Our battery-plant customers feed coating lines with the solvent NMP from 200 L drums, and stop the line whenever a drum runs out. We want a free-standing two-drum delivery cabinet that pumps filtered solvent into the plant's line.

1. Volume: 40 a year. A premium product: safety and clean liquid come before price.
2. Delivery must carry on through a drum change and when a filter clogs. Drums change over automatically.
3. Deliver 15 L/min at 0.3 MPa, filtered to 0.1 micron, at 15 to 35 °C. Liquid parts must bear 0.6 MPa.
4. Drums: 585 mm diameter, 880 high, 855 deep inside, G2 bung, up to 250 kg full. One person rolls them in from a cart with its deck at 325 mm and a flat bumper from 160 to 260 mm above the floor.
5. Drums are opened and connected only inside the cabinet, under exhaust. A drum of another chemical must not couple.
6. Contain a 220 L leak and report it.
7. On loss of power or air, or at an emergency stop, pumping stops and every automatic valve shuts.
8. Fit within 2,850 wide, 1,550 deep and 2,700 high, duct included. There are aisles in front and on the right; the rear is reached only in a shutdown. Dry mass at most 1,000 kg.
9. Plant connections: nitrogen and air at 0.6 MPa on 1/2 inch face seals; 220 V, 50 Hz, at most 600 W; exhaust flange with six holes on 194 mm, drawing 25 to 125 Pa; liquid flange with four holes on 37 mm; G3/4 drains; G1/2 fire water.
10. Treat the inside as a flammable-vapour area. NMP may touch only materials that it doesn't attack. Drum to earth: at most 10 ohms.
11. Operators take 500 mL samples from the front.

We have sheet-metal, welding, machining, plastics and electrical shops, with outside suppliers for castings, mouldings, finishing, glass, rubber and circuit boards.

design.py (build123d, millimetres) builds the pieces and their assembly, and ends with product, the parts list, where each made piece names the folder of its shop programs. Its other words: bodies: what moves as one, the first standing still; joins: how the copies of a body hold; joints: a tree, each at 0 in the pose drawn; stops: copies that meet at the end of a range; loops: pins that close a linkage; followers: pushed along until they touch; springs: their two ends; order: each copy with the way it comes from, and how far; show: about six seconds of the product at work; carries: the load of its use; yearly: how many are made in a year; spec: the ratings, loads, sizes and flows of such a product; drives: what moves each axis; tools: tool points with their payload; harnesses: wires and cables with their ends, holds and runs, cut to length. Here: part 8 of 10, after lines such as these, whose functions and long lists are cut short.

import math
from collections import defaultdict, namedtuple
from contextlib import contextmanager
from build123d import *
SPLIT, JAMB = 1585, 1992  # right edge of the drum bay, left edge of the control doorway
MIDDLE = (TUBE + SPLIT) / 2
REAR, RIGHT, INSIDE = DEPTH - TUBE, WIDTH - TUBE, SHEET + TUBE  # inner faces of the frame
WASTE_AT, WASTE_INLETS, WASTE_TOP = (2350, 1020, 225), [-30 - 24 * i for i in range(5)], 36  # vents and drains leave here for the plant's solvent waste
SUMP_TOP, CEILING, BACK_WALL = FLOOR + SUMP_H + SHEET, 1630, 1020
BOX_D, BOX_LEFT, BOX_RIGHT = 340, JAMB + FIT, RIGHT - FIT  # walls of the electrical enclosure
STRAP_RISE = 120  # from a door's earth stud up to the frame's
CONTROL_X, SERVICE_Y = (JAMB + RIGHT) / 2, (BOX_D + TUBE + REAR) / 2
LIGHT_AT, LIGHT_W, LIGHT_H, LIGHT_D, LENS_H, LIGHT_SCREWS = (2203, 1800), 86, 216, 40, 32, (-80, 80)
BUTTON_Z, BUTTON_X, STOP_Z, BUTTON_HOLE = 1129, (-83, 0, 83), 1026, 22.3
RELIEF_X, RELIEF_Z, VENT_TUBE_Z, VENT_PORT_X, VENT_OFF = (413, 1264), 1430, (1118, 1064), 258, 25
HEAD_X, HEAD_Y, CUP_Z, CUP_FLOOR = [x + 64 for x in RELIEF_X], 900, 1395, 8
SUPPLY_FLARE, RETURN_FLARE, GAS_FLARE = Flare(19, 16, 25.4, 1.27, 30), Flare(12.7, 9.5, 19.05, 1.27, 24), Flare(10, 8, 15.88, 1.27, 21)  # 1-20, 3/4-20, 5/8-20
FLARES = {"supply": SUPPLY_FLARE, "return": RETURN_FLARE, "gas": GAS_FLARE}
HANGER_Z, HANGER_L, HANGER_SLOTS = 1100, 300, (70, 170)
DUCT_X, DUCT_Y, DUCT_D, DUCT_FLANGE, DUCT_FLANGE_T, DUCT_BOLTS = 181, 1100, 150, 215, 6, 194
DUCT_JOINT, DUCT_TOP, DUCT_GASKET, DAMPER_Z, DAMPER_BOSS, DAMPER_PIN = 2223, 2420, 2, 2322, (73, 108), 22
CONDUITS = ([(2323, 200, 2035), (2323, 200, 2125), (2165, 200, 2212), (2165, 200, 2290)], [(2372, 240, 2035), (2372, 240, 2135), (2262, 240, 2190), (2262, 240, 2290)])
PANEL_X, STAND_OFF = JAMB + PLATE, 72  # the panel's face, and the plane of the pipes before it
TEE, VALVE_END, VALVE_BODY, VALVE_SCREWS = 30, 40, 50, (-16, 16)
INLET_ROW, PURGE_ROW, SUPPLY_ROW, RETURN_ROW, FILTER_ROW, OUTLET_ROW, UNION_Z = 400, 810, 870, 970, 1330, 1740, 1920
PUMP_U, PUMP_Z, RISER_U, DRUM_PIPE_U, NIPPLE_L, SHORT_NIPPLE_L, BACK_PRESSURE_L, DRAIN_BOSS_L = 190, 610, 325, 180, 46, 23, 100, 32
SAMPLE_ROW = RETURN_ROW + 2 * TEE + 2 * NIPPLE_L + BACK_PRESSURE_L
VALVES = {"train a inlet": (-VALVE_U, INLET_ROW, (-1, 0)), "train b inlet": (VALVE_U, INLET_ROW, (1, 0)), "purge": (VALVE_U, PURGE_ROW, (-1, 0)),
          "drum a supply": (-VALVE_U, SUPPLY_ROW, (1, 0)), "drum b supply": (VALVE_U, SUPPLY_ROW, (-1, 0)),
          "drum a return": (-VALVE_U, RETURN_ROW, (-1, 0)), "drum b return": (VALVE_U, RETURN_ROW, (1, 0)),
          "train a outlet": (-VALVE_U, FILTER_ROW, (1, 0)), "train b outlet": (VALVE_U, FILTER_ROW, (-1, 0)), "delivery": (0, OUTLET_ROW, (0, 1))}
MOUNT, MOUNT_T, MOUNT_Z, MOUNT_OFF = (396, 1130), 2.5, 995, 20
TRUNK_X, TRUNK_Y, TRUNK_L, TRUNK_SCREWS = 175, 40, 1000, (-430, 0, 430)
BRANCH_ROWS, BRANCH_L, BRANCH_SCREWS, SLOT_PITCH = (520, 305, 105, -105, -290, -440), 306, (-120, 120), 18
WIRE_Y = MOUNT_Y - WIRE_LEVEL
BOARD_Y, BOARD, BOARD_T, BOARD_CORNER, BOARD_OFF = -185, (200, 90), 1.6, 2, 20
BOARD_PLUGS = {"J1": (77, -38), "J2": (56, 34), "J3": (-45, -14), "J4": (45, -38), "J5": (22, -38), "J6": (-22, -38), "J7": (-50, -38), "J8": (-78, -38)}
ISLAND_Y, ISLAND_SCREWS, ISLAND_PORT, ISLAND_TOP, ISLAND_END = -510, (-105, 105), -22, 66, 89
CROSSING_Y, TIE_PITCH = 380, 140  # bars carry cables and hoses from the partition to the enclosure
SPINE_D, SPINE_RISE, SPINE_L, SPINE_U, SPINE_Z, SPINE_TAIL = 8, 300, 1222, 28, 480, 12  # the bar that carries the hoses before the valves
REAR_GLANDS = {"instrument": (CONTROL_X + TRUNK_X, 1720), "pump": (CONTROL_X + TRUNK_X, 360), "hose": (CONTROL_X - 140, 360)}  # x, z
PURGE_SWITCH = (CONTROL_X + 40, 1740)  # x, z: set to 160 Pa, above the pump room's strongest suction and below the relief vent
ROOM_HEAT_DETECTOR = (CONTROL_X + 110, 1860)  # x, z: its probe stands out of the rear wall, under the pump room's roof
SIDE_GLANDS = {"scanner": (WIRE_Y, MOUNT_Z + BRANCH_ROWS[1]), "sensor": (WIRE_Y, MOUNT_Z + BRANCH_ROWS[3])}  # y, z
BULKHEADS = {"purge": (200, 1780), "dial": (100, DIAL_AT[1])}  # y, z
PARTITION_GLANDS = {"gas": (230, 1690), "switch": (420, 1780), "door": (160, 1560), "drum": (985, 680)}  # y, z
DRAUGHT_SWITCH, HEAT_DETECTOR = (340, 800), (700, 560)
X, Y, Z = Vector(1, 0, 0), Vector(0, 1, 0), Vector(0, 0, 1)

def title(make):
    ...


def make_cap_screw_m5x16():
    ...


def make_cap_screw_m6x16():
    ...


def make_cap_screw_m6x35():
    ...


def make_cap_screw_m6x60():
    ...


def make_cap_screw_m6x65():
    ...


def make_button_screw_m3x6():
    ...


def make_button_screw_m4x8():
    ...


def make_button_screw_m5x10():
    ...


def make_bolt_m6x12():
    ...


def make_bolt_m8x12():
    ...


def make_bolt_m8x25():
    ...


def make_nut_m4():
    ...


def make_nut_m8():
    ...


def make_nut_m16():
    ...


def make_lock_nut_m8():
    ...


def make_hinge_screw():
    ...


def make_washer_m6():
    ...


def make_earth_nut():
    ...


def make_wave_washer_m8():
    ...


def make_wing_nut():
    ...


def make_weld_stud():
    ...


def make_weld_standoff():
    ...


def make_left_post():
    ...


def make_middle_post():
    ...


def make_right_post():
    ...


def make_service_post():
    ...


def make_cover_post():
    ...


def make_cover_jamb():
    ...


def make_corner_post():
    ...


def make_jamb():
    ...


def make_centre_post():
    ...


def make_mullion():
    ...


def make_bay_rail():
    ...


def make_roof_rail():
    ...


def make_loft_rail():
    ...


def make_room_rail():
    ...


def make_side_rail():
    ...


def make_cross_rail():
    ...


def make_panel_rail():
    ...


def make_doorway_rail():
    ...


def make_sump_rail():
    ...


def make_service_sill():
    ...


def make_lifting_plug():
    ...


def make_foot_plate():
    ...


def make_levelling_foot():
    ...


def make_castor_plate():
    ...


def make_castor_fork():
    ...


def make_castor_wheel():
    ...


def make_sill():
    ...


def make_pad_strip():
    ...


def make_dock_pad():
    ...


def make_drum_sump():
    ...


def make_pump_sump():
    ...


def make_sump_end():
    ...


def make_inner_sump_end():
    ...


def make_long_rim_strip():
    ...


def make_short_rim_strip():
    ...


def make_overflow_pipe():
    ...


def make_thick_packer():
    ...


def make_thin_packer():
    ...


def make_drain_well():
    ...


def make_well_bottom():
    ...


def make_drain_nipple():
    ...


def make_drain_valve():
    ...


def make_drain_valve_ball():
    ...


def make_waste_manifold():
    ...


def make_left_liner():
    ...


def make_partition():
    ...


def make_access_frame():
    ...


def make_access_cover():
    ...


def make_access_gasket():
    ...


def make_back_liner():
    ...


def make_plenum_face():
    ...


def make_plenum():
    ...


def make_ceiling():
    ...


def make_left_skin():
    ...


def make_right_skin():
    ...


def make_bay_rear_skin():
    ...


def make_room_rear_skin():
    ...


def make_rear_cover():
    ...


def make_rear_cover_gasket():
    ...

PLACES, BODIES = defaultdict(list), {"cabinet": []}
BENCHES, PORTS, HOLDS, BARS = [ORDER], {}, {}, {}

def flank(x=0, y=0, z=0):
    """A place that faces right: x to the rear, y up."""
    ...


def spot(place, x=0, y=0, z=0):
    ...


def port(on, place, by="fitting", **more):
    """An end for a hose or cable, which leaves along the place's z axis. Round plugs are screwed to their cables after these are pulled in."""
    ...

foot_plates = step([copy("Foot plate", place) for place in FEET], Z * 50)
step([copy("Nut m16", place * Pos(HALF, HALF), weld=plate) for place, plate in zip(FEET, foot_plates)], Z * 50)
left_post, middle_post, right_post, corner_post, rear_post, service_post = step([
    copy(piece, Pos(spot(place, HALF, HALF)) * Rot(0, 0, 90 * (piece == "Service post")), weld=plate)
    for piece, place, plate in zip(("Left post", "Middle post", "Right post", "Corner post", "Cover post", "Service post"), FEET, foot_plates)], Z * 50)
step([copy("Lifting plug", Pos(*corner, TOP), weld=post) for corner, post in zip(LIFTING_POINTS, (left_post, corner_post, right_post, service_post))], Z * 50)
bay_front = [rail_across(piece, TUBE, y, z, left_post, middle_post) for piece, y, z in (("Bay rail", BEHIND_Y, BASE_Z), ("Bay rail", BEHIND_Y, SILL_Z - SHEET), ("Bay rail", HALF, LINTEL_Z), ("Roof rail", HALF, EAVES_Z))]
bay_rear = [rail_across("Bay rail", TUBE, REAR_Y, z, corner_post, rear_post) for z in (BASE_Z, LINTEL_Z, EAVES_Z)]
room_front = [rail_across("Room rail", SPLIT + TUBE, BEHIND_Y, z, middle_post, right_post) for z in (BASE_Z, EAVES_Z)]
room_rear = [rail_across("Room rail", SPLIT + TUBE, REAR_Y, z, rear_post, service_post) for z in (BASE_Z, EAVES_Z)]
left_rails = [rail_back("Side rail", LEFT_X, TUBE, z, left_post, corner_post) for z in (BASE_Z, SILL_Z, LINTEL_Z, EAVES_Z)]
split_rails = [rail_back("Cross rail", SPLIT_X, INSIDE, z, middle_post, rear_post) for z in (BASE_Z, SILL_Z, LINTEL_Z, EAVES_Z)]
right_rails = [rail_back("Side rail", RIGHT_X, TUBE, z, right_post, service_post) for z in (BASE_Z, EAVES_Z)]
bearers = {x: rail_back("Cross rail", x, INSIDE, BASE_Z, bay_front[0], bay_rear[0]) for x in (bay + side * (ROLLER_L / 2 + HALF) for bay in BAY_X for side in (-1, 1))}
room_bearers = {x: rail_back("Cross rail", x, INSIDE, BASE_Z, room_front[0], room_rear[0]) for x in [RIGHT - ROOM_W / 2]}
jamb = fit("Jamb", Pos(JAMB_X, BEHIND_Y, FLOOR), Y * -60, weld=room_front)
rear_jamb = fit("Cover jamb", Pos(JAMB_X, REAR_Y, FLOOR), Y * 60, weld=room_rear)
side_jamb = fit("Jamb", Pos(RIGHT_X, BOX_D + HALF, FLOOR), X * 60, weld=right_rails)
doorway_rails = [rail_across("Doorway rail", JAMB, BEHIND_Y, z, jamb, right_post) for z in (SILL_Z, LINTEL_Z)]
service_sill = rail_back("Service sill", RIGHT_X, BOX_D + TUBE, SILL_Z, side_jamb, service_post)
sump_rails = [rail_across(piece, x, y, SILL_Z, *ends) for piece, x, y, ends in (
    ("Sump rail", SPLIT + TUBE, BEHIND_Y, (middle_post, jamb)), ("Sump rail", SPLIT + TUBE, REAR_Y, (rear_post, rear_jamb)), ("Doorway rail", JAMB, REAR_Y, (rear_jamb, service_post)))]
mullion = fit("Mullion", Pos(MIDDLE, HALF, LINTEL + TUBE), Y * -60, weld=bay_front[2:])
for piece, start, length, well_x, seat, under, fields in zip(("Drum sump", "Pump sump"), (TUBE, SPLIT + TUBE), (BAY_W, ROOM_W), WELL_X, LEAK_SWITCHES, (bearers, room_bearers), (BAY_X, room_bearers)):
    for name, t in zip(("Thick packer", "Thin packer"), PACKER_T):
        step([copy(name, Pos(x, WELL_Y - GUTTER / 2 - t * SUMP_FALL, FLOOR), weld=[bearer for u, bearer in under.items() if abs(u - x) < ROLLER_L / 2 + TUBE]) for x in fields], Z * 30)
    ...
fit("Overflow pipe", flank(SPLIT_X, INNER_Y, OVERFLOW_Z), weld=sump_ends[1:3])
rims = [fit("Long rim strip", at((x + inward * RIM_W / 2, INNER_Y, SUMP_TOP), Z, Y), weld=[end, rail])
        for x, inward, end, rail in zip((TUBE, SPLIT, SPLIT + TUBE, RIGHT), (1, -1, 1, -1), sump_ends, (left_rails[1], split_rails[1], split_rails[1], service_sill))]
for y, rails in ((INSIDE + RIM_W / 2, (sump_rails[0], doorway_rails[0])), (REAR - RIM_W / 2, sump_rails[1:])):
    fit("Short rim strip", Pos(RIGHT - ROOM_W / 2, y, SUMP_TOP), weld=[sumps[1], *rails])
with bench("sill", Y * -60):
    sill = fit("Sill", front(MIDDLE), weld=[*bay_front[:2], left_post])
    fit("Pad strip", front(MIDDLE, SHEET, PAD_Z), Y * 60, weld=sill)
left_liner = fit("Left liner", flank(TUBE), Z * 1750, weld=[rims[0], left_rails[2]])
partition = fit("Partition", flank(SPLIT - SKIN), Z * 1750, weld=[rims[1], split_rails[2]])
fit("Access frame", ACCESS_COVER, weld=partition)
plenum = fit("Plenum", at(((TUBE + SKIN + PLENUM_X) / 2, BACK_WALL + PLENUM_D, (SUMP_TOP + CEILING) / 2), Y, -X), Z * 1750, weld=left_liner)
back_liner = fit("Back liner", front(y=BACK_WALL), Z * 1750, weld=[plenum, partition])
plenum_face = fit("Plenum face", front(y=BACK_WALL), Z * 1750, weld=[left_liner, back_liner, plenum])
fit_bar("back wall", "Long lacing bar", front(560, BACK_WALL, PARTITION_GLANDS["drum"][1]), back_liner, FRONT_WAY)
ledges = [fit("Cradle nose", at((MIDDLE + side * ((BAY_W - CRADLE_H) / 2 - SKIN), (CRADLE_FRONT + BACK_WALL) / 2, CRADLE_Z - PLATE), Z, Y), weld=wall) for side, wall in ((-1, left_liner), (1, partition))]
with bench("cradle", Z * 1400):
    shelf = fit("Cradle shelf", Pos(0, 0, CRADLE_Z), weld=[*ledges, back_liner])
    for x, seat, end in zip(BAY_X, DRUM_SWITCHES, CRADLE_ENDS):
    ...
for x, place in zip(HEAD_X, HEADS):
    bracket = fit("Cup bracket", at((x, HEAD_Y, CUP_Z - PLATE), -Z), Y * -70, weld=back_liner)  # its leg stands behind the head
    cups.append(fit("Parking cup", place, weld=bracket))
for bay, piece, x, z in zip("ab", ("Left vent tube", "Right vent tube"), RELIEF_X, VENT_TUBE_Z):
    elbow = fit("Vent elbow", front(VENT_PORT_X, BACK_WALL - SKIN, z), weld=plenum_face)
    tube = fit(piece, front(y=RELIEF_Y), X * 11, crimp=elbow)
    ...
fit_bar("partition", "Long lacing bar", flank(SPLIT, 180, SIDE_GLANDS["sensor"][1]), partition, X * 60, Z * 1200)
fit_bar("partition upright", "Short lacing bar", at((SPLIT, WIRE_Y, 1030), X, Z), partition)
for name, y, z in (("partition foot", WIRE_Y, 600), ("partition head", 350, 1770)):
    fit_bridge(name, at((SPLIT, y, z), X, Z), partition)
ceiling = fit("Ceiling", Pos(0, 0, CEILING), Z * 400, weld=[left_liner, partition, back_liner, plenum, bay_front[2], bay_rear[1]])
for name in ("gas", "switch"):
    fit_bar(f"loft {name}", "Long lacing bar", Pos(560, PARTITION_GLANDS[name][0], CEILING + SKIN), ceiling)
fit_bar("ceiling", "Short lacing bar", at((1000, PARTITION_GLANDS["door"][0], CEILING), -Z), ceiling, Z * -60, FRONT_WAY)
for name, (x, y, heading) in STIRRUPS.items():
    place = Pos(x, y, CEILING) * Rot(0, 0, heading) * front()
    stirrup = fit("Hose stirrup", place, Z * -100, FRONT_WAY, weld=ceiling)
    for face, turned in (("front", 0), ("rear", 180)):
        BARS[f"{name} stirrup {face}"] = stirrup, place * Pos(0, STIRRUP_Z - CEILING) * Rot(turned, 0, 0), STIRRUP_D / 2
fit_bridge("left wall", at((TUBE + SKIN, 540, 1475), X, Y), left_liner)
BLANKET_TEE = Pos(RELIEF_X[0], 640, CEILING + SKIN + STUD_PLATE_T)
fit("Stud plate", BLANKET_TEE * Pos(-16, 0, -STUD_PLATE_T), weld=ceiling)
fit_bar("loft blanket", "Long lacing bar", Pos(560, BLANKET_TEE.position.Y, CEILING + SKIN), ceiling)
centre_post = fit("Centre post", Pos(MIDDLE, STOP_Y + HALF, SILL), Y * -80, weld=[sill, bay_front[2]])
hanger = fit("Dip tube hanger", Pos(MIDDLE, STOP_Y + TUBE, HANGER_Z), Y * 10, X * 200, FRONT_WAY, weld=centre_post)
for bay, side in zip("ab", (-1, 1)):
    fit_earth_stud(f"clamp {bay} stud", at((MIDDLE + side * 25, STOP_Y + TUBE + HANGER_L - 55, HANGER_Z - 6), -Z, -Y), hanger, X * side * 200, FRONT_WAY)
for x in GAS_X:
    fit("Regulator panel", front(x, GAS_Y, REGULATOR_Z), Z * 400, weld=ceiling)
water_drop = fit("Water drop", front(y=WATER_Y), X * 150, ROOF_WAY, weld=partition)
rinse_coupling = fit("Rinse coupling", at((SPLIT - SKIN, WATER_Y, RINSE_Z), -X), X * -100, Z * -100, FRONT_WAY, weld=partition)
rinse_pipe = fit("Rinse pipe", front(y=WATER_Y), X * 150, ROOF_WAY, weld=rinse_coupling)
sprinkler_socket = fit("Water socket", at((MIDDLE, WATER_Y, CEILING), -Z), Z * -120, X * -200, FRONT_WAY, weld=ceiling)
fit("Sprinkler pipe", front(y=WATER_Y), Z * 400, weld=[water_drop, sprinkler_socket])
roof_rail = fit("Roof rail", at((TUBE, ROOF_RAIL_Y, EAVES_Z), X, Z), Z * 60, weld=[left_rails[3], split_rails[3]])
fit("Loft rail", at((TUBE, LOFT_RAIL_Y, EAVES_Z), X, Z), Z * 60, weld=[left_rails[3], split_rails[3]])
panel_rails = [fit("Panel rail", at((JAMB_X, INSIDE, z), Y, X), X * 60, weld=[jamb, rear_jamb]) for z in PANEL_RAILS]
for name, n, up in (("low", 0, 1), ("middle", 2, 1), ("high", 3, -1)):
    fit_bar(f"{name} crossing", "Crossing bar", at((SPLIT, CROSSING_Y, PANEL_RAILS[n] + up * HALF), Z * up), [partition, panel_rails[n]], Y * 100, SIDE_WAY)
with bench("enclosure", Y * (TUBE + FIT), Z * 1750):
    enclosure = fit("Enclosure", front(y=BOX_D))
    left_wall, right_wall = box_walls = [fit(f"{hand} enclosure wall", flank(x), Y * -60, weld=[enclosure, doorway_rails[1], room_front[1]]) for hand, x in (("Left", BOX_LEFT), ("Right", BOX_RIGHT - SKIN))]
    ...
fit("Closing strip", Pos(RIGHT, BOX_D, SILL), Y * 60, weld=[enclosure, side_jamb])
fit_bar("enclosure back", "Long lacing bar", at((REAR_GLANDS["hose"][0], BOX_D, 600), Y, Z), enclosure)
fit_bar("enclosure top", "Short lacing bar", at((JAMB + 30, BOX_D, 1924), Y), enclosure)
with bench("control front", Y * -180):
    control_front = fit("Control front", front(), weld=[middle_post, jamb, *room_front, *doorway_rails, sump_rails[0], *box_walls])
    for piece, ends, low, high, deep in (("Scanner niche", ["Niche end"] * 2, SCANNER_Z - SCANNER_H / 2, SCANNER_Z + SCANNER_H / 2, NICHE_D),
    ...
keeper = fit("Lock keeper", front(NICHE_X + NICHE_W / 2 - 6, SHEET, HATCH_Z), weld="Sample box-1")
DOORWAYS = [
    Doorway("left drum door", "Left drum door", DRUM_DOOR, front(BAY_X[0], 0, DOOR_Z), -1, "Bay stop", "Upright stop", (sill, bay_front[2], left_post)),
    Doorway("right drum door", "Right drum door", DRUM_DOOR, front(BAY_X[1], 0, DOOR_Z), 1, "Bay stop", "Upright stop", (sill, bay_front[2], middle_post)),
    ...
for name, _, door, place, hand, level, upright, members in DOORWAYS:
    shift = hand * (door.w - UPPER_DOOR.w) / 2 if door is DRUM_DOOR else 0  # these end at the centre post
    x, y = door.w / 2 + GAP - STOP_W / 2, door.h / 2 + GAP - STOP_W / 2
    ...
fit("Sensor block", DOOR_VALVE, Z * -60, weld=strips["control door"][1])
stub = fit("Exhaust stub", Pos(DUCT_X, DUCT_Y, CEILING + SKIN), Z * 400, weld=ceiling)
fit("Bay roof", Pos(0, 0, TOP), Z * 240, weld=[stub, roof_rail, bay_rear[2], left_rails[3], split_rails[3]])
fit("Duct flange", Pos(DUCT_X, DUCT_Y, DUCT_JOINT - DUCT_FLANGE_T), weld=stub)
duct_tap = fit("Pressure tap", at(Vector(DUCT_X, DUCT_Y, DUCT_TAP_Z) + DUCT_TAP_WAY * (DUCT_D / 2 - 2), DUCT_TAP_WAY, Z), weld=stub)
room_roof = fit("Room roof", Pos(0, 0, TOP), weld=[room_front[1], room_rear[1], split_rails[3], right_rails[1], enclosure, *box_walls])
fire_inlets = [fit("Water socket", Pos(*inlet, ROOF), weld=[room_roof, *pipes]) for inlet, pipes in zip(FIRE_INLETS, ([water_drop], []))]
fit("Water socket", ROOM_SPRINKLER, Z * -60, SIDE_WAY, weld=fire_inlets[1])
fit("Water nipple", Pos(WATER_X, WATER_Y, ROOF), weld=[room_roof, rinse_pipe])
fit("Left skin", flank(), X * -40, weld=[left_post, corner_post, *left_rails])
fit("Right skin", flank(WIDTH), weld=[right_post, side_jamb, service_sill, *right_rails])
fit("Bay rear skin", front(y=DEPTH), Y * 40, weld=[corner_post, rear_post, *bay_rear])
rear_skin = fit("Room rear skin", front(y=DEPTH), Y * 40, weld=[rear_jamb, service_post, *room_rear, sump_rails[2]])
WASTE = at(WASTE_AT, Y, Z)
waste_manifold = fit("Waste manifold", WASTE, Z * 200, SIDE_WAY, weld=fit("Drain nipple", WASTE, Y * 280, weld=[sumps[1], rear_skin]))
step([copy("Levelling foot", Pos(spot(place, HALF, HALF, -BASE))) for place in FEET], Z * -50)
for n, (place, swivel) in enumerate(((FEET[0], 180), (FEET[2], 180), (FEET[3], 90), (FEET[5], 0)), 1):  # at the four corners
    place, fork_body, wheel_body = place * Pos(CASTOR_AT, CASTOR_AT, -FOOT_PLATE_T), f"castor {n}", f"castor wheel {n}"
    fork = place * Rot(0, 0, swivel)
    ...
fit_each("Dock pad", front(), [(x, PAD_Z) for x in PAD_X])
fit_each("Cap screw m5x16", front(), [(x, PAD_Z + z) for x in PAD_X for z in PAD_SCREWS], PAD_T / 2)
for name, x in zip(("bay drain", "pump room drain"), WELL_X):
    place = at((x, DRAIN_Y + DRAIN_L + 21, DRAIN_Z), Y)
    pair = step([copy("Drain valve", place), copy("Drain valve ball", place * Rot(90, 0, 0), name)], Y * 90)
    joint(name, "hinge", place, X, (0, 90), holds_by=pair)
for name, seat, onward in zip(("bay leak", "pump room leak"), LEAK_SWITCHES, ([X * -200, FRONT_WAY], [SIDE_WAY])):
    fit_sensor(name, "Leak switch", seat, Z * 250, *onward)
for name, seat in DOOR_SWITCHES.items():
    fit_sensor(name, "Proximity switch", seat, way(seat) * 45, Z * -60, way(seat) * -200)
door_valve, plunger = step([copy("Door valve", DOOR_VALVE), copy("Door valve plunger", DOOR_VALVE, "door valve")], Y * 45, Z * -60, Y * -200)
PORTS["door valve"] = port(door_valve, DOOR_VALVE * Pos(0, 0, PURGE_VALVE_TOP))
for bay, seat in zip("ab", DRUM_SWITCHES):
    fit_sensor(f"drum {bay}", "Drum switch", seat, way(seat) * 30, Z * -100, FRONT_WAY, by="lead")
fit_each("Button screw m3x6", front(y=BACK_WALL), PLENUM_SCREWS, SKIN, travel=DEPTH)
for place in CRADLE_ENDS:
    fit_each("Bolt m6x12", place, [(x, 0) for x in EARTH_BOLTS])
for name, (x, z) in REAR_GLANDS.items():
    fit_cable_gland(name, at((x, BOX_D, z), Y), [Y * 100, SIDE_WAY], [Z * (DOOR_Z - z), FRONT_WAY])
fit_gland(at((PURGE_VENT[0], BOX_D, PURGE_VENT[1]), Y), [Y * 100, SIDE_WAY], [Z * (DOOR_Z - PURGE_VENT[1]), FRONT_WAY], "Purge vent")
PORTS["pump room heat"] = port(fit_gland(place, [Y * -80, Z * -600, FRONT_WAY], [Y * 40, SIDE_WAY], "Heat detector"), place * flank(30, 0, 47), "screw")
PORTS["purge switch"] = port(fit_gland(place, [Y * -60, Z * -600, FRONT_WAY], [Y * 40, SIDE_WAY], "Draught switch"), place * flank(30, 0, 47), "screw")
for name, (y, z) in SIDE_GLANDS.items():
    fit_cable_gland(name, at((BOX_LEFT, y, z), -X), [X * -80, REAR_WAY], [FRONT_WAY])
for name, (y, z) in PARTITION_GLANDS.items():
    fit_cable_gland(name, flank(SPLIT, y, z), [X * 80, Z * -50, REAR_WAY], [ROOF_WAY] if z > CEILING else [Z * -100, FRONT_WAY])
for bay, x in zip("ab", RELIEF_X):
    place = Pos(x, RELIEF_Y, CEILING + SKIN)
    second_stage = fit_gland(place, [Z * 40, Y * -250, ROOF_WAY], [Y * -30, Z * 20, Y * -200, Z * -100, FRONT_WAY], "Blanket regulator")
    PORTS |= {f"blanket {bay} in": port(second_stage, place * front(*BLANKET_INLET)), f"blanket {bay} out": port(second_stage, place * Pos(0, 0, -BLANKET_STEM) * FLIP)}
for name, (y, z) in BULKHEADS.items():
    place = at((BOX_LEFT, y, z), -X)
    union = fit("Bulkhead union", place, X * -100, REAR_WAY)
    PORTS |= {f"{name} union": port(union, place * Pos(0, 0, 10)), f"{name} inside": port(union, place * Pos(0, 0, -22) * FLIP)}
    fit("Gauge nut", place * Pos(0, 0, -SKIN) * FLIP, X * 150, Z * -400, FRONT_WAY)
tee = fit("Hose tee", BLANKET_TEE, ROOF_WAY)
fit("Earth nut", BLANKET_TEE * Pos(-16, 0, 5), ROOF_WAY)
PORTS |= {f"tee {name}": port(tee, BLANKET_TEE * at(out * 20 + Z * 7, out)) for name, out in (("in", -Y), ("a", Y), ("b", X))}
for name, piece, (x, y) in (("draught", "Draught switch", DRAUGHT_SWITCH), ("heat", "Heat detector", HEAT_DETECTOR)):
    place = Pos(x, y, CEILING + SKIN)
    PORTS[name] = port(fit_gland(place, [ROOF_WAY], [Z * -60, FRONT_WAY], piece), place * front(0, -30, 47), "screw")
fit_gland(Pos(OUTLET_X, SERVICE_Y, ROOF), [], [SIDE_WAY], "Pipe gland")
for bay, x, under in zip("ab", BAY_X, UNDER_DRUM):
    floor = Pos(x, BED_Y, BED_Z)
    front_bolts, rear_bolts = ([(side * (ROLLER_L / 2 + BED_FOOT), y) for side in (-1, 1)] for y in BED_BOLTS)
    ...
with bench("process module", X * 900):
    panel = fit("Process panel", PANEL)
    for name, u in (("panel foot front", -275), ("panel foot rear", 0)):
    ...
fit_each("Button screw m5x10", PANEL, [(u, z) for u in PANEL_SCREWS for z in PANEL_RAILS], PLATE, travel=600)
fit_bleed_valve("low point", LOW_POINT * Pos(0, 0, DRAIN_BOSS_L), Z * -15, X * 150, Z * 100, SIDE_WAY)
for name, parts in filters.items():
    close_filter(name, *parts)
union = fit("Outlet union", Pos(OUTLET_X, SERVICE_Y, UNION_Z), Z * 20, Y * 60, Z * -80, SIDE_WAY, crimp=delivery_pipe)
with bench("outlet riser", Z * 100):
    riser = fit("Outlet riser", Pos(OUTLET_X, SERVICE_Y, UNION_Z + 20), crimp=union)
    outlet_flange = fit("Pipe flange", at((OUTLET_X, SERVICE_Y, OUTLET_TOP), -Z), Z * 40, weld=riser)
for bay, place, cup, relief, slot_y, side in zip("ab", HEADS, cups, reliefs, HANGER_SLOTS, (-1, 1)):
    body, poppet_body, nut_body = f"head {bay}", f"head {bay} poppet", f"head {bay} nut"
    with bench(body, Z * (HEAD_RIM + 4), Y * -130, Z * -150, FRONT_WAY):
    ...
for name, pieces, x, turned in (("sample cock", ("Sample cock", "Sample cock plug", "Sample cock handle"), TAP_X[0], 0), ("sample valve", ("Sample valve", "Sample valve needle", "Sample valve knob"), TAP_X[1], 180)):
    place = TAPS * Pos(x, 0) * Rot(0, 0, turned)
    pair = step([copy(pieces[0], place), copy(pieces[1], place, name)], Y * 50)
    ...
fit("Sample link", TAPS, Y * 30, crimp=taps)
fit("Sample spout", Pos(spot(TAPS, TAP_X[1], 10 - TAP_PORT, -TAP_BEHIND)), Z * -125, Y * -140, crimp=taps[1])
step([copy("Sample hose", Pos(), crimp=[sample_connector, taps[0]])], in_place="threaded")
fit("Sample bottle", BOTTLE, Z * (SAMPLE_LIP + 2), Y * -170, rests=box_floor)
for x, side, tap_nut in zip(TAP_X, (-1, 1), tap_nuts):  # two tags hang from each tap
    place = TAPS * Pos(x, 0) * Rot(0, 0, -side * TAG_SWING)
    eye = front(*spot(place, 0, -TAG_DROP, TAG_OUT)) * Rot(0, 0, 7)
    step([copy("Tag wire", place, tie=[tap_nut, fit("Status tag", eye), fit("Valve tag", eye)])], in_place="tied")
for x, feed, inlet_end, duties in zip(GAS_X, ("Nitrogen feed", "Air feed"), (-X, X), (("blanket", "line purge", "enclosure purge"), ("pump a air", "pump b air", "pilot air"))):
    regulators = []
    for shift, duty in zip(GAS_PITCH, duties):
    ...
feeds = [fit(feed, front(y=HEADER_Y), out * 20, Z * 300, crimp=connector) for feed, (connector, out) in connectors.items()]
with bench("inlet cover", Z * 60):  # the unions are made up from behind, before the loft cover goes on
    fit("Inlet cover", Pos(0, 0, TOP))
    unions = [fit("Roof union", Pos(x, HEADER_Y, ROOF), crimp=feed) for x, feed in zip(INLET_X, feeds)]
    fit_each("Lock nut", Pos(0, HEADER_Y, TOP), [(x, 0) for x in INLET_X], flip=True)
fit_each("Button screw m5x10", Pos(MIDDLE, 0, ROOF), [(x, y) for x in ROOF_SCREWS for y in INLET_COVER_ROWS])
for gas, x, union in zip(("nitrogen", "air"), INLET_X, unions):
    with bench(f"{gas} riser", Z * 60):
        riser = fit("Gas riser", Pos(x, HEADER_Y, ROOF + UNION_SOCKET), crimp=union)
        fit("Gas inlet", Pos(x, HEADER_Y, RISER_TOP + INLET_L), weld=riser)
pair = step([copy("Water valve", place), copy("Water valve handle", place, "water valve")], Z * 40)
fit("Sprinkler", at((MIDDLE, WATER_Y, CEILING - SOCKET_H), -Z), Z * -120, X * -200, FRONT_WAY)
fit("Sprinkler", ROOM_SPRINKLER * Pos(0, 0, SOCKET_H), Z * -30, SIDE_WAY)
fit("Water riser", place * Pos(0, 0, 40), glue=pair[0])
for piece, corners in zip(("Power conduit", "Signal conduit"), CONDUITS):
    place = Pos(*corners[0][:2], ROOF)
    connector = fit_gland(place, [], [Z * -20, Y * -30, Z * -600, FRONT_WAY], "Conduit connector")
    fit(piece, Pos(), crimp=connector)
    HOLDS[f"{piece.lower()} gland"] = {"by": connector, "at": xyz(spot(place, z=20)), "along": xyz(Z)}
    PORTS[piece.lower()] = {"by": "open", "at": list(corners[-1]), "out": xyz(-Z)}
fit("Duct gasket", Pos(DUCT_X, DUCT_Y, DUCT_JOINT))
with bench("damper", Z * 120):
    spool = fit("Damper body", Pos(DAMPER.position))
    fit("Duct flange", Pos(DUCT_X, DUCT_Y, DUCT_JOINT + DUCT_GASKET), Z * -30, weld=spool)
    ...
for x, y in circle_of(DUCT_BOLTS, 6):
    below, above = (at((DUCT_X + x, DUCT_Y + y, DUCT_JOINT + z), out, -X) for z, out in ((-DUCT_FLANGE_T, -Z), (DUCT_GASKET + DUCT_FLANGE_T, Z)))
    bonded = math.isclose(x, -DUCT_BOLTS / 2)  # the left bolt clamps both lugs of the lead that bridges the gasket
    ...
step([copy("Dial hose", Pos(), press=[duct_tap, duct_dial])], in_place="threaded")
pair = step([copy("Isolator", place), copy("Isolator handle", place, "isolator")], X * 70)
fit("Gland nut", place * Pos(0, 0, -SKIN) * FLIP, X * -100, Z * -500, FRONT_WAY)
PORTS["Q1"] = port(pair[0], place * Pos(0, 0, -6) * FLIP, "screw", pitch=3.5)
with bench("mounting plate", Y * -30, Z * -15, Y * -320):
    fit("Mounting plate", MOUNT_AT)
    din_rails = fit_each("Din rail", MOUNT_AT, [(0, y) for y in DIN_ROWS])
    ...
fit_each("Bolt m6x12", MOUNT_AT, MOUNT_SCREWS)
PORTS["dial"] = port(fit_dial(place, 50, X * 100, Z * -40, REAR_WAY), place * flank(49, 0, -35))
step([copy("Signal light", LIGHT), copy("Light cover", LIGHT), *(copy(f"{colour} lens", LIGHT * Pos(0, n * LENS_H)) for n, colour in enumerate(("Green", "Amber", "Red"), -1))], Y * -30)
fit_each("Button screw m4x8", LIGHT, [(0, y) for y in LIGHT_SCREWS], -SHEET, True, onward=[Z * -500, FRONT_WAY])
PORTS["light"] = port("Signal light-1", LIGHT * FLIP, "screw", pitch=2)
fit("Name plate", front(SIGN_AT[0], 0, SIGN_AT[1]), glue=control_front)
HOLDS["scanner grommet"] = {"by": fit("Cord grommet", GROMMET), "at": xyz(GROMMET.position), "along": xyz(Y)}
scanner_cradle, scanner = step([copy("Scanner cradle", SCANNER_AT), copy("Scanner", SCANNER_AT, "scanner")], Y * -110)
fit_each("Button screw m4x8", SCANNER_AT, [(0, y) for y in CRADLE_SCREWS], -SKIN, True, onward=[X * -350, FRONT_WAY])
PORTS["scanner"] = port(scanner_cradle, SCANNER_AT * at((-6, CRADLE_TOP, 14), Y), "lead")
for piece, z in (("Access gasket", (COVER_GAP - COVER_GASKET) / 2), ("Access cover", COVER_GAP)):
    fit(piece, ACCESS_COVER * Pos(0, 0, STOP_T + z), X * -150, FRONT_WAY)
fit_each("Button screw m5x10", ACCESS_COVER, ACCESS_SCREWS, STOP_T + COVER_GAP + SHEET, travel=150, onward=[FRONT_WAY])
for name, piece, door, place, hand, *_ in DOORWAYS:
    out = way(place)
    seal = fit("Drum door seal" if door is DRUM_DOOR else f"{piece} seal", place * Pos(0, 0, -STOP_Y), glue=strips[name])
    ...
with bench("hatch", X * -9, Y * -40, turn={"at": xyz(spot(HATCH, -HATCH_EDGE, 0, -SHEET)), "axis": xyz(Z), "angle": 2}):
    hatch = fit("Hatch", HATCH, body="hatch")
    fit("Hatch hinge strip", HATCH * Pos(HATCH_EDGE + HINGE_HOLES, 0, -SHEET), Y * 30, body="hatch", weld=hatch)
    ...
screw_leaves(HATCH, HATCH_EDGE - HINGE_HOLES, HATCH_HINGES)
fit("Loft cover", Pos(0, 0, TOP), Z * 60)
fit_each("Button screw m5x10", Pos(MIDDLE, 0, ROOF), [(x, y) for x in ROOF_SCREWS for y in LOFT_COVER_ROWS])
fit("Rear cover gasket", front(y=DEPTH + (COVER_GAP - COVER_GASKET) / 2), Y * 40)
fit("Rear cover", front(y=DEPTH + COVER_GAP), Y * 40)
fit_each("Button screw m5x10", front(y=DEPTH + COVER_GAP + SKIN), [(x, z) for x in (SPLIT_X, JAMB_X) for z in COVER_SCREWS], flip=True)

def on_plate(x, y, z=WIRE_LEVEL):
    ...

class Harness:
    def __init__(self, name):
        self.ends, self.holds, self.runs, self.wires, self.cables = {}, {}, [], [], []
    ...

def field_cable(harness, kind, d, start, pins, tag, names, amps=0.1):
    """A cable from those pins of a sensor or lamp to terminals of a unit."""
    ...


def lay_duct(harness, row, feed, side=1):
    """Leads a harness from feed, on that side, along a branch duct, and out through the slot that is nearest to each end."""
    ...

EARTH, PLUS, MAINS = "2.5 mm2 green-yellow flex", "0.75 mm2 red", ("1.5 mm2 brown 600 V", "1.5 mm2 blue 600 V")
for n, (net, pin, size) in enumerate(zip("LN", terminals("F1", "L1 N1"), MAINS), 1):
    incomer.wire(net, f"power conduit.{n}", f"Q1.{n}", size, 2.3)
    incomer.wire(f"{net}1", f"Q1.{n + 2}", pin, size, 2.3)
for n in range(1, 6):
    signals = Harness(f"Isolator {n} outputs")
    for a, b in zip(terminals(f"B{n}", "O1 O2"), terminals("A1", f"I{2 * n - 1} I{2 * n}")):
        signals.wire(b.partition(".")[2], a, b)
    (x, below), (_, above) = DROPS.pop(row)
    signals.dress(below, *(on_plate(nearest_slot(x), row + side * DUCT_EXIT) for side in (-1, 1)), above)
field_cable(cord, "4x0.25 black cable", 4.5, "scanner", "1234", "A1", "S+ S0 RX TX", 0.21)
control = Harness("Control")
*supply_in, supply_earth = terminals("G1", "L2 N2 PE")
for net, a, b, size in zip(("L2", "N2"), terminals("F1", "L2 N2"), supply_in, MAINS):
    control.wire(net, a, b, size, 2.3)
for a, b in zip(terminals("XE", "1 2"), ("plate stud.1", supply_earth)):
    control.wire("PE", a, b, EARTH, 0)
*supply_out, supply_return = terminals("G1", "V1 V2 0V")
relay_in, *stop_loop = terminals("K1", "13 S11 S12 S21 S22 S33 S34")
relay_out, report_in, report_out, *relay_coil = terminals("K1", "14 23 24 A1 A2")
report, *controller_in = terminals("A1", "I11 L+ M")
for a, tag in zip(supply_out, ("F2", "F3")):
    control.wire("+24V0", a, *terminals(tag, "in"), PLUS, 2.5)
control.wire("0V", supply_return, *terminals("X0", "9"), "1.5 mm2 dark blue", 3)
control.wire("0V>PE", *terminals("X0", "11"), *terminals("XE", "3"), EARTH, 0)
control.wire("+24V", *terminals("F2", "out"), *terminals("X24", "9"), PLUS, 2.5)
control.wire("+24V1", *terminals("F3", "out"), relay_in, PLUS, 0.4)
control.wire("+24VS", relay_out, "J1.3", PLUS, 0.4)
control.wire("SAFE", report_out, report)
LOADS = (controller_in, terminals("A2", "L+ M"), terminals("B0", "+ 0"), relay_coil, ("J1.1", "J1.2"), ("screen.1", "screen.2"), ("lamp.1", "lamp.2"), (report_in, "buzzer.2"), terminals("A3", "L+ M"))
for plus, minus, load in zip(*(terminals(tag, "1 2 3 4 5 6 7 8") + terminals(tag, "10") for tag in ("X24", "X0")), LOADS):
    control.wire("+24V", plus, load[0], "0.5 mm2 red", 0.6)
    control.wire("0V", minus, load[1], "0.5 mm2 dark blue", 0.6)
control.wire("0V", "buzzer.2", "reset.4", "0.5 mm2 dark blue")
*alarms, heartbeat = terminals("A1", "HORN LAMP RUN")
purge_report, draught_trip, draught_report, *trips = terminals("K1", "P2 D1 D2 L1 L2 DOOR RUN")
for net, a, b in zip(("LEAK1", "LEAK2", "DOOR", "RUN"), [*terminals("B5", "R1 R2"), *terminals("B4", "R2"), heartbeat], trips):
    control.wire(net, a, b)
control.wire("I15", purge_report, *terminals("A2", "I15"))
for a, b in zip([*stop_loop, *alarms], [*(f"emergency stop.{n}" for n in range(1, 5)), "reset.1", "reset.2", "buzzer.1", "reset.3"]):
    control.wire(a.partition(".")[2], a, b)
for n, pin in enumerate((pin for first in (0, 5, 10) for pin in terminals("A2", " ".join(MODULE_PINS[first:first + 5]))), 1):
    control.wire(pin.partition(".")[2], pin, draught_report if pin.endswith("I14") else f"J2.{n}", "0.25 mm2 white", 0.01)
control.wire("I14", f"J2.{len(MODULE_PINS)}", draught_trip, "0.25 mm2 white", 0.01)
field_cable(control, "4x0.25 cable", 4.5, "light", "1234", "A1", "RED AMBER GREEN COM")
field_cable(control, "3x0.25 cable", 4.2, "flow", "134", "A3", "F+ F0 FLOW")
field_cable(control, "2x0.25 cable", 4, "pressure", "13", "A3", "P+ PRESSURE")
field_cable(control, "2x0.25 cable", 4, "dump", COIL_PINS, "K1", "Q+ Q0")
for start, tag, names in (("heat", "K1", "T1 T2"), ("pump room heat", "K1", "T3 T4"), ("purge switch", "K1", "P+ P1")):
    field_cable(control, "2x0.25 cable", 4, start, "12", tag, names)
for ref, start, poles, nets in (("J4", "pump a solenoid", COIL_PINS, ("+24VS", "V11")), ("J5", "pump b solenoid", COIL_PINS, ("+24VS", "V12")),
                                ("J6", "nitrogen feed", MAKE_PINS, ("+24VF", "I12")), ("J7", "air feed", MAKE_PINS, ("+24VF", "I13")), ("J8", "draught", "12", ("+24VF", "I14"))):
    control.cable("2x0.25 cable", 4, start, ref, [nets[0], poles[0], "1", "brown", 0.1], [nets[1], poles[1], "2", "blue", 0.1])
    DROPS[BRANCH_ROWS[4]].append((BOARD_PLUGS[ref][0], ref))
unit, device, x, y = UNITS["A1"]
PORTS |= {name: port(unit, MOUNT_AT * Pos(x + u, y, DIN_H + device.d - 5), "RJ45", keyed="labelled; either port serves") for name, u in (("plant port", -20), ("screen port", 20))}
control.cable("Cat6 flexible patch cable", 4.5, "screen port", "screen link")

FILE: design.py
TRUNK_AT, SPINE_AT = CONTROL_X + TRUNK_X, Vector(PANEL_X + SPINE_RISE, SERVICE_Y + SPINE_U)
trunk = {row: control.breakout(on_plate(TRUNK_X, row + (30 if row < 0 else -30)), Z) for row in BRANCH_ROWS if row != BRANCH_ROWS[3]}
control.run(*trunk.values(), dressed=True, **{"in": ducts[0]})
for row, fork in trunk.items():
    lay_duct(control, row, [fork, on_plate(TRUNK_X, row)])
control.dress("J2", on_plate(135, BOARD_Y + BOARD_PLUGS["J2"][1], 56), *(on_plate(x, BRANCH_ROWS[3] - 35) for x in (135, TRUNK_X)), trunk[BRANCH_ROWS[2]], radius=15)

head_fork, rear_fork = control.breakout((TRUNK_AT, WIRE_Y, 1590), Z), control.breakout((TRUNK_AT, 420, REAR_GLANDS["instrument"][1]), Y)
control.dress(trunk[BRANCH_ROWS[0]], head_fork, springy=True)
control.run(head_fork, "plate stud")
control.run(head_fork, (TRUNK_AT - 40, WIRE_Y, PURGE_SWITCH[1]), "purge switch")
control.run(head_fork, (TRUNK_AT + 25, WIRE_Y, 1700), (TRUNK_AT + 25, WIRE_Y, ROOM_HEAT_DETECTOR[1]), "pump room heat")
control.run(head_fork, (RIGHT - 20, WIRE_Y - 40, LIGHT_AT[1]), *control.ties("light"), "light")
control.run(head_fork, (TRUNK_AT, WIRE_Y, REAR_GLANDS["instrument"][1]), "instrument gland", rear_fork)
meter_tie, = control.ties("spine", [1140], 7)
control.run(rear_fork, (SPINE_AT.X + 40, SPINE_AT.Y - 40, 1720), meter_tie, (SPINE_AT.X, SERVICE_Y - 20, FILTER_ROW + 4 * TEE), "pressure")
control.run(meter_tie, (SPINE_AT.X, 660, 1560), "flow")
loft_ties = control.ties("loft switch", [860, 730, 600, 420, 240, 60], [11, 11, 10, 10, 7, 4])
control.run(rear_fork, (TRUNK_AT - 80, 470, 1780), (JAMB + 80, CROSSING_Y, 1820), *control.ties("high crossing", [350, 210], 11), "switch gland", *loft_ties, cover="ties")
control.run(loft_ties[3], (880, 380, 1720), "air feed")
control.run(loft_ties[0], (PORTS["dump"]["at"][0], 400, 1780), "dump")
control.run(loft_ties[4], (HEAT_DETECTOR[0], 440, 1680), "heat")
control.run(loft_ties[3], (835, 390, 1690), "nitrogen feed")
control.run(loft_ties[-1], (DRAUGHT_SWITCH[0], 500, 1680), "draught")

pump_tie, = control.ties("spine", [90], 7)
control.dress(trunk[BRANCH_ROWS[-1]], (TRUNK_AT, WIRE_Y, REAR_GLANDS["pump"][1]), "pump gland", radius=30, springy=True)
control.run("pump gland", (SPINE_AT.X + 20, SPINE_AT.Y - 20, 440), pump_tie)
for bay, side in zip("ab", (-1, 1)):
    control.run(pump_tie, (SPINE_AT.X + 10, SPINE_AT.Y + side * 50, 660), f"pump {bay} solenoid")

wall = control.ties("enclosure right", [360, 150, 40], 9)
door_foot, door_middle = control.ties("door foot", d=9) + control.ties("door middle", d=9)
control.dress(trunk[BRANCH_ROWS[0]], on_plate(TRUNK_X, BRANCH_ROWS[0]), on_plate(TRUNK_X + 42, BRANCH_ROWS[0]), (RIGHT - 30, 130, MOUNT_Z + BRANCH_ROWS[0]), wall[0])
control.run(*wall, cover="ties")
control.run("screen port", (2250, 130, 1230), (RIGHT - 80, 130, 1230), wall[1])
control.run(wall[-1], (RIGHT - 40, 130, 720), (CONTROL_X + 130, 30, 720), door_foot, radius=55, cover="spiral")
control.run(door_foot, door_middle)
control.dress(door_foot, (CONTROL_X + 60, 90, STOP_Z - 20), "emergency stop", radius=15)
for name in ("reset", "buzzer", "lamp"):
    control.dress(door_middle, (CONTROL_X + 115, 80, BUTTON_Z - 15), name)
for name in ("screen", "screen link"):
    control.dress(door_middle, (CONTROL_X + 130, 90, 1215), name, radius=25, springy=name == "screen link")

pilots = Harness("Valve island")
pilots.cable("12x0.25 cable", 7.4, "J3", "island", *([f"V{n}" if n <= len(VALVES) else "+24VS", str(n), str(n), colour, 0.1] for n, colour in enumerate("white brown green yellow grey pink blue red black violet orange tan".split(), 1)))
pilots.run("J3", on_plate(BOARD_PLUGS["J3"][0], BOARD_Y + BOARD_PLUGS["J3"][1], 100), on_plate(ISLAND_END, ISLAND_Y + 10, 100), "island", radius=40)

network = Harness("Plant link")
network.cable("Cat6 flexible patch cable", 6.5, "signal conduit", "plant port")
network.run("signal conduit", *CONDUITS[1][2:0:-1], "signal conduit gland", (*CONDUITS[1][0][:2], 1940), (BOX_LEFT + 10, 130, 1860), *network.ties("network"), (JAMB + 60, 130, 1230), "plant port", radius=60)

# ---------------------------------------------------------------- intrinsically safe sensors, in a duct of their own
sensors = Harness("Sensors")
SENSORS = ("left drum door", "right drum door", "drum a", "drum b", "empty a", "empty b", "control door", "service door", "bay leak", "pump room leak")
for n, name in enumerate(SENSORS):
    field_cable(sensors, "2x0.25 blue cable", 4, name, "12", f"B{n // 2 + 1}", ("A+ A-", "B+ B-")[n % 2])
level = SIDE_GLANDS["sensor"][1]
inner_fork, room_fork = sensors.breakout((JAMB + 70, WIRE_Y, level), X), sensors.breakout((SPLIT + 100, WIRE_Y, level), X)
lay_duct(sensors, BRANCH_ROWS[3], [inner_fork], -1)
sensors.run(inner_fork, "sensor gland", room_fork, cover="ties")
sensors.run(inner_fork, *sensors.ties("enclosure left", [40, 360], 4), "control door")
along = sensors.ties("partition", [220, 380, 720], 11)
drum_fork = sensors.breakout((SPLIT - 50, *PARTITION_GLANDS["drum"]), X)
sensors.run(room_fork, *along, (SPLIT + 90, 985, 800), (SPLIT + 60, *PARTITION_GLANDS["drum"]), "drum gland", drum_fork, radius=25, cover="ties")
sensors.run(along[1], "empty a")
sensors.run(along[2], "empty b")
behind = sensors.ties("back wall", [860, 740, 580, 310, 40], [8.3, 8.3, 7, 7, 4])
sensors.run(drum_fork, *behind)
for bay, tie in (("a", behind[-1]), ("b", behind[1])):
    sensors.run(tie, f"drum {bay}", radius=25)
sensors.run(behind[3], (MIDDLE, 985, 600), (MIDDLE, 985, 340), "bay leak")
upright, overhead = sensors.ties("partition upright", [40, 360], 9), sensors.ties("ceiling", [360, 40], 7)
sensors.run(room_fork, *upright, (SPLIT + 70, 200, 1520), "door gland", *overhead, "right drum door")
sensors.run(overhead[1], (800, 170, 1570), "left drum door")
sensors.run(upright[1], (SPLIT + 60, 350, 1560), *sensors.ties("partition head", d=4), (SPLIT + 40, 350, 1924), *sensors.ties("enclosure top", [40, 270], 4), "service door")
sensors.run(room_fork, *sensors.ties("partition foot"), (SPLIT + 30, CROSSING_Y, 400), *sensors.ties("low crossing", [110, 350], 4), (JAMB + 40, CROSSING_Y, 396), *sensors.ties("panel foot front"), *sensors.ties("panel foot rear"), (2100, 930, 290), "pump room leak")

# ---------------------------------------------------------------- air and nitrogen hoses
air = Harness("Air and purge")
for start, end in (("line purge", "purge check"), ("enclosure purge", "purge union"), ("pump a air", "pump a"), ("pump b air", "pump b"), ("pilot air", "island air")):
    air.hose(start, end)
loft_ties = air.ties("loft gas", [40, 170, 570, 720, 870], [6, 12, 12.5, 14.4, 16])
loft_fork = air.breakout((1760, *PARTITION_GLANDS["gas"]), X)
air.run(*loft_ties, "gas gland", loft_fork, "purge union")
for tie, duty in zip(loft_ties, ("line purge", "enclosure purge", "pump a air", "pump b air", "pilot air")):
    air.run(duty, Vector(PORTS[duty]["at"]) + (5, 85, -30), tie)
x, level = REAR_GLANDS["hose"]
foot_fork, island_fork = air.breakout((x, 400, level), Y), air.breakout((x, WIRE_Y, level), Y)
air.run(loft_fork, *air.ties("middle crossing", [350], 15), (x, CROSSING_Y, 1730), *air.ties("enclosure back", [880, 600, 320, 40], 15), (x + 10, 480, 470), foot_fork, radius=50, cover="ties")
air.run(foot_fork, "hose gland", island_fork)
spine_ties = air.ties("spine side", [50, 260, 320, 420, 640, 780, 1170], [18.4, 15.4, 12.7, 10.7, 8.3, 8.3, 4])
spine = dict(zip((PUMP_Z, PURGE_ROW, SUPPLY_ROW, RETURN_ROW, SAMPLE_ROW, FILTER_ROW, OUTLET_ROW), spine_ties))
spine[INLET_ROW] = air.breakout((SPINE_AT.X - 14, 620, level), Y)
air.run(foot_fork, (x + 40, 500, level), spine[INLET_ROW], (SPINE_AT.X, SPINE_AT.Y - 20, level), *spine_ties, radius=50, cover="ties")
for name, (u, z, _) in VALVES.items():
    air.hose(f"{name} pilot", name, 4, 2.5)
    air.run(spine[z], name)
for end in ("island air", *(f"{name} pilot" for name in VALVES)):  # each sweeps round in a U before the island
    ahead = Vector(PORTS[end]["at"]) - Y * 45
    air.run(island_fork, (x, ahead.Y, level), ahead, end, radius=40)
for name in ("pump a", "pump b"):
    air.run(spine[PUMP_Z], name)
air.run(spine[PURGE_ROW], (SPINE_AT.X - 60, SERVICE_Y + 180, PURGE_ROW), "purge check")

waste = Harness("Vents and drains")
BLEEDS = ("filter a vent", "filter b vent", "filter a drain", "filter b drain", "low point")
for name, z in zip(BLEEDS, WASTE_INLETS):
    PORTS[f"{name} waste"] = port(waste_manifold, WASTE * flank(WASTE_TOP, 0, z))
waste_ties = waste.ties("spine rear", [25, 620, 700, 1095], [14.4, 17.6, 17.6, 14.4])
waste_fork = waste.breakout((WASTE_AT[0] - 10, WASTE_AT[1] - 80, 370), Z)
waste.run(waste_fork, *waste_ties, radius=50, cover="ties")
for name in BLEEDS[:-1]:
    waste.hose(name, f"{name} waste")
    waste.run(waste_fork, f"{name} waste", radius=40)
    waste.run(waste_ties[3 if "vent" in name else 2], name, radius=70)
for name in ("filter a gas", "filter b gas"):
    waste.hose(name, f"{name} return")
    waste.run(waste_ties[3], name, radius=70)
    waste.run(waste_ties[1], f"{name} return", radius=60)
waste = Harness("Low point drain")
waste.hose("low point", "low point waste")
waste.run("low point", "low point waste", radius=55)

blanket = Harness("Blanket feed")
blanket.hose("blanket", "tee in")
blanket.run("blanket", (380, 300, CEILING + 10), "tee in")
for bay, x, side in zip("ab", RELIEF_X, (-1, 1)):
    blanket = Harness(f"Blanket {bay}")
    blanket.hose(f"tee {bay}", f"blanket {bay} in")
    along = [(x + 20, 800, CEILING + 15)] if bay == "a" else [*blanket.ties("loft blanket", [40, 600], 6), (x, BLANKET_TEE.position.Y + 15, CEILING + 40)]
    blanket.run(f"tee {bay}", *along, f"blanket {bay} in", radius=50)
    blanket = Harness(f"Blanket {bay} link")
    blanket.hose(f"blanket {bay} out", f"relief {bay}", GAS_FLARE.d, GAS_FLARE.bore)
    blanket.run(f"blanket {bay} out", f"relief {bay}")
    lead = Harness(f"Drum {bay} earth")
    lead.wire("PE", f"clamp {bay}.1", f"clamp {bay} stud.1", "4 mm2 green-yellow flex", 0)
    lead.run(f"clamp {bay}", *((MIDDLE + side * 25, y, HANGER_Z - 400) for y in (480, 290)), f"clamp {bay} stud", radius=25)

# The drum hoses, from the head to the cabinet: where each is tied, then for each span the points that it droops through.
# The span next to the head is long enough for the head to go from its cup to a drum's bung.
HOSE_REST = (HEAD_Y - 50, CUP_Z + SUPPLY_FLARE.d / 2 + 2)  # y, z: behind the lip of a cup's bracket

DRUM_HOSES = {
    "supply a": (["middle stirrup rear", "right front stirrup rear"], [(335, 895, 1525), (315, 880, 1475), (335, 865, 1430), (HEAD_X[0], *HOSE_REST), (640, 770, 1425), (800, 540, 1495)], [], [(1460, 530, 1470), (1560, 600, 1350)]),
    "return a": (["left wall", "left front stirrup front", "middle stirrup front", "right front stirrup front"], [(470, 740, 1450), (380, 710, 1380), (200, 720, 1400), (70, 640, 1460)], [(120, 420, 1505)], [], [], [(1475, 515, 1480), (1565, 600, 1380)]),
    "gas a": (["left drum stirrup rear"], [(630, 860, 1510), (640, 710, 1530)], [(310, 710, 1525), (280, 900, 1490)]),
    "supply b": ([], [(1170, 895, 1525), (1150, 880, 1475), (1170, 865, 1430), (HEAD_X[1], *HOSE_REST), (1470, 885, 1375)]),
    "return b": (["right drum stirrup rear"], [(1300, 750, 1505), (1190, 710, 1530), (1190, 590, 1535)], [(1475, 700, 1495), (1550, 930, 1385)]),
    "gas b": (["right drum stirrup front"], [(1480, 860, 1520), (1480, 690, 1550)], [(1130, 620, 1540), (1120, 900, 1500)]),
}
for name, (ties, *spans) in DRUM_HOSES.items():
    drum_hose, flare = Harness(f"Drum hose {name}"), FLARES[name.split()[0]]
    drum_hose.cable(f"grey convoluted conductive PFA hose {flare.d}x{flare.bore}", flare.d, f"{name} head", f"{name} cabinet")
    drum_hose.hang([f"{name} head", *(drum_hose.ties(tie, d=flare.d)[0] for tie in ties), f"{name} cabinet"], spans)

bond = Harness("Duct earth")
bond.wire("PE", "stub lug.1", "damper lug.1", EARTH, 0)
bond.run("stub lug", *((DUCT_X - out, DUCT_Y, DUCT_JOINT + DUCT_GASKET / 2 + z) for out, z in ((160, -20), (160, 20))), "damper lug", radius=14)
purge_line = Harness("Enclosure purge")
purge_line.hose("purge inside", "door valve")
purge_line.run("purge inside", (BOX_LEFT + 70, *BULKHEADS["purge"]), (BOX_LEFT + 50, 160, PORTS["door valve"]["at"][2]), "door valve")
gauge_line = Harness("Enclosure gauge")
gauge_line.hose("dial", "dial union")
gauge_line.run("dial", "dial union")

for name, _, door, place, hand, *_ in DOORWAYS:
    strap = Harness(f"{name.capitalize()} earth")
    strap.wire("PE", f"{name} stud.1", f"{name} frame stud.1", EARTH, 0)
    strap.run(f"{name} stud", *(spot(place, hand * (door.w / 2 - 85), y, -depth) for y, depth in ((20, 55), (STRAP_RISE - 30, 80))), f"{name} frame stud", radius=25)


def placed(make):
    piece = make()
    return [place * piece for place in PLACES[title(make)]]


if __name__ == "__main__":
    assembly = Compound(children=[
        *placed(make_cap_screw_m5x16),  # Cap screw m5x16
        *placed(make_cap_screw_m6x16),  # Cap screw m6x16
        *placed(make_cap_screw_m6x35),  # Cap screw m6x35
        *placed(make_cap_screw_m6x60),  # Cap screw m6x60
        *placed(make_cap_screw_m6x65),  # Cap screw m6x65
        *placed(make_button_screw_m3x6),  # Button screw m3x6
        *placed(make_button_screw_m4x8),  # Button screw m4x8
        *placed(make_button_screw_m5x10),  # Button screw m5x10
        *placed(make_bolt_m6x12),  # Bolt m6x12
        *placed(make_bolt_m8x12),  # Bolt m8x12
        *placed(make_bolt_m8x25),  # Bolt m8x25
        *placed(make_nut_m4),  # Nut m4
        *placed(make_nut_m8),  # Nut m8
        *placed(make_nut_m16),  # Nut m16
        *placed(make_lock_nut_m8),  # Lock nut m8
        *placed(make_hinge_screw),  # Hinge screw
        *placed(make_washer_m6),  # Washer m6
        *placed(make_earth_nut),  # Earth nut
        *placed(make_wave_washer_m8),  # Wave washer m8
        *placed(make_wing_nut),  # Wing nut
        *placed(make_weld_stud),  # Weld stud
        *placed(make_weld_standoff),  # Weld standoff
        *placed(make_left_post),  # Left post
        *placed(make_middle_post),  # Middle post
        *placed(make_right_post),  # Right post
        *placed(make_service_post),  # Service post
        *placed(make_cover_post),  # Cover post
        *placed(make_cover_jamb),  # Cover jamb
        *placed(make_corner_post),  # Corner post
        *placed(make_jamb),  # Jamb
        *placed(make_centre_post),  # Centre post
        *placed(make_mullion),  # Mullion
        *placed(make_bay_rail),  # Bay rail
        *placed(make_roof_rail),  # Roof rail
        *placed(make_loft_rail),  # Loft rail
        *placed(make_room_rail),  # Room rail
        *placed(make_side_rail),  # Side rail
        *placed(make_cross_rail),  # Cross rail
        *placed(make_panel_rail),  # Panel rail
        *placed(make_doorway_rail),  # Doorway rail
        *placed(make_sump_rail),  # Sump rail
        *placed(make_service_sill),  # Service sill
        *placed(make_lifting_plug),  # Lifting plug
        *placed(make_foot_plate),  # Foot plate
        *placed(make_levelling_foot),  # Levelling foot
        *placed(make_castor_plate),  # Castor plate
        *placed(make_castor_fork),  # Castor fork
        *placed(make_castor_wheel),  # Castor wheel
        *placed(make_sill),  # Sill
        *placed(make_pad_strip),  # Pad strip
        *placed(make_dock_pad),  # Dock pad
        *placed(make_drum_sump),  # Drum sump
        *placed(make_pump_sump),  # Pump sump
        *placed(make_sump_end),  # Sump end
        *placed(make_inner_sump_end),  # Inner sump end
        *placed(make_overflow_pipe),  # Overflow pipe
        *placed(make_long_rim_strip),  # Long rim strip
        *placed(make_short_rim_strip),  # Short rim strip
        *placed(make_thick_packer),  # Thick packer
        *placed(make_thin_packer),  # Thin packer
        *placed(make_drain_well),  # Drain well
        *placed(make_well_bottom),  # Well bottom
        *placed(make_drain_nipple),  # Drain nipple
        *placed(make_drain_valve),  # Drain valve
        *placed(make_drain_valve_ball),  # Drain valve ball
        *placed(make_waste_manifold),  # Waste manifold
        *placed(make_left_liner),  # Left liner
        *placed(make_partition),  # Partition
        *placed(make_access_frame),  # Access frame
        *placed(make_access_cover),  # Access cover
        *placed(make_access_gasket),  # Access gasket
        *placed(make_back_liner),  # Back liner
        *placed(make_plenum_face),  # Plenum face
        *placed(make_plenum),  # Plenum
        *placed(make_ceiling),  # Ceiling
        *placed(make_left_skin),  # Left skin
        *placed(make_right_skin),  # Right skin
        *placed(make_bay_rear_skin),  # Bay rear skin
        *placed(make_room_rear_skin),  # Room rear skin
        *placed(make_rear_cover),  # Rear cover
        *placed(make_rear_cover_gasket),  # Rear cover gasket
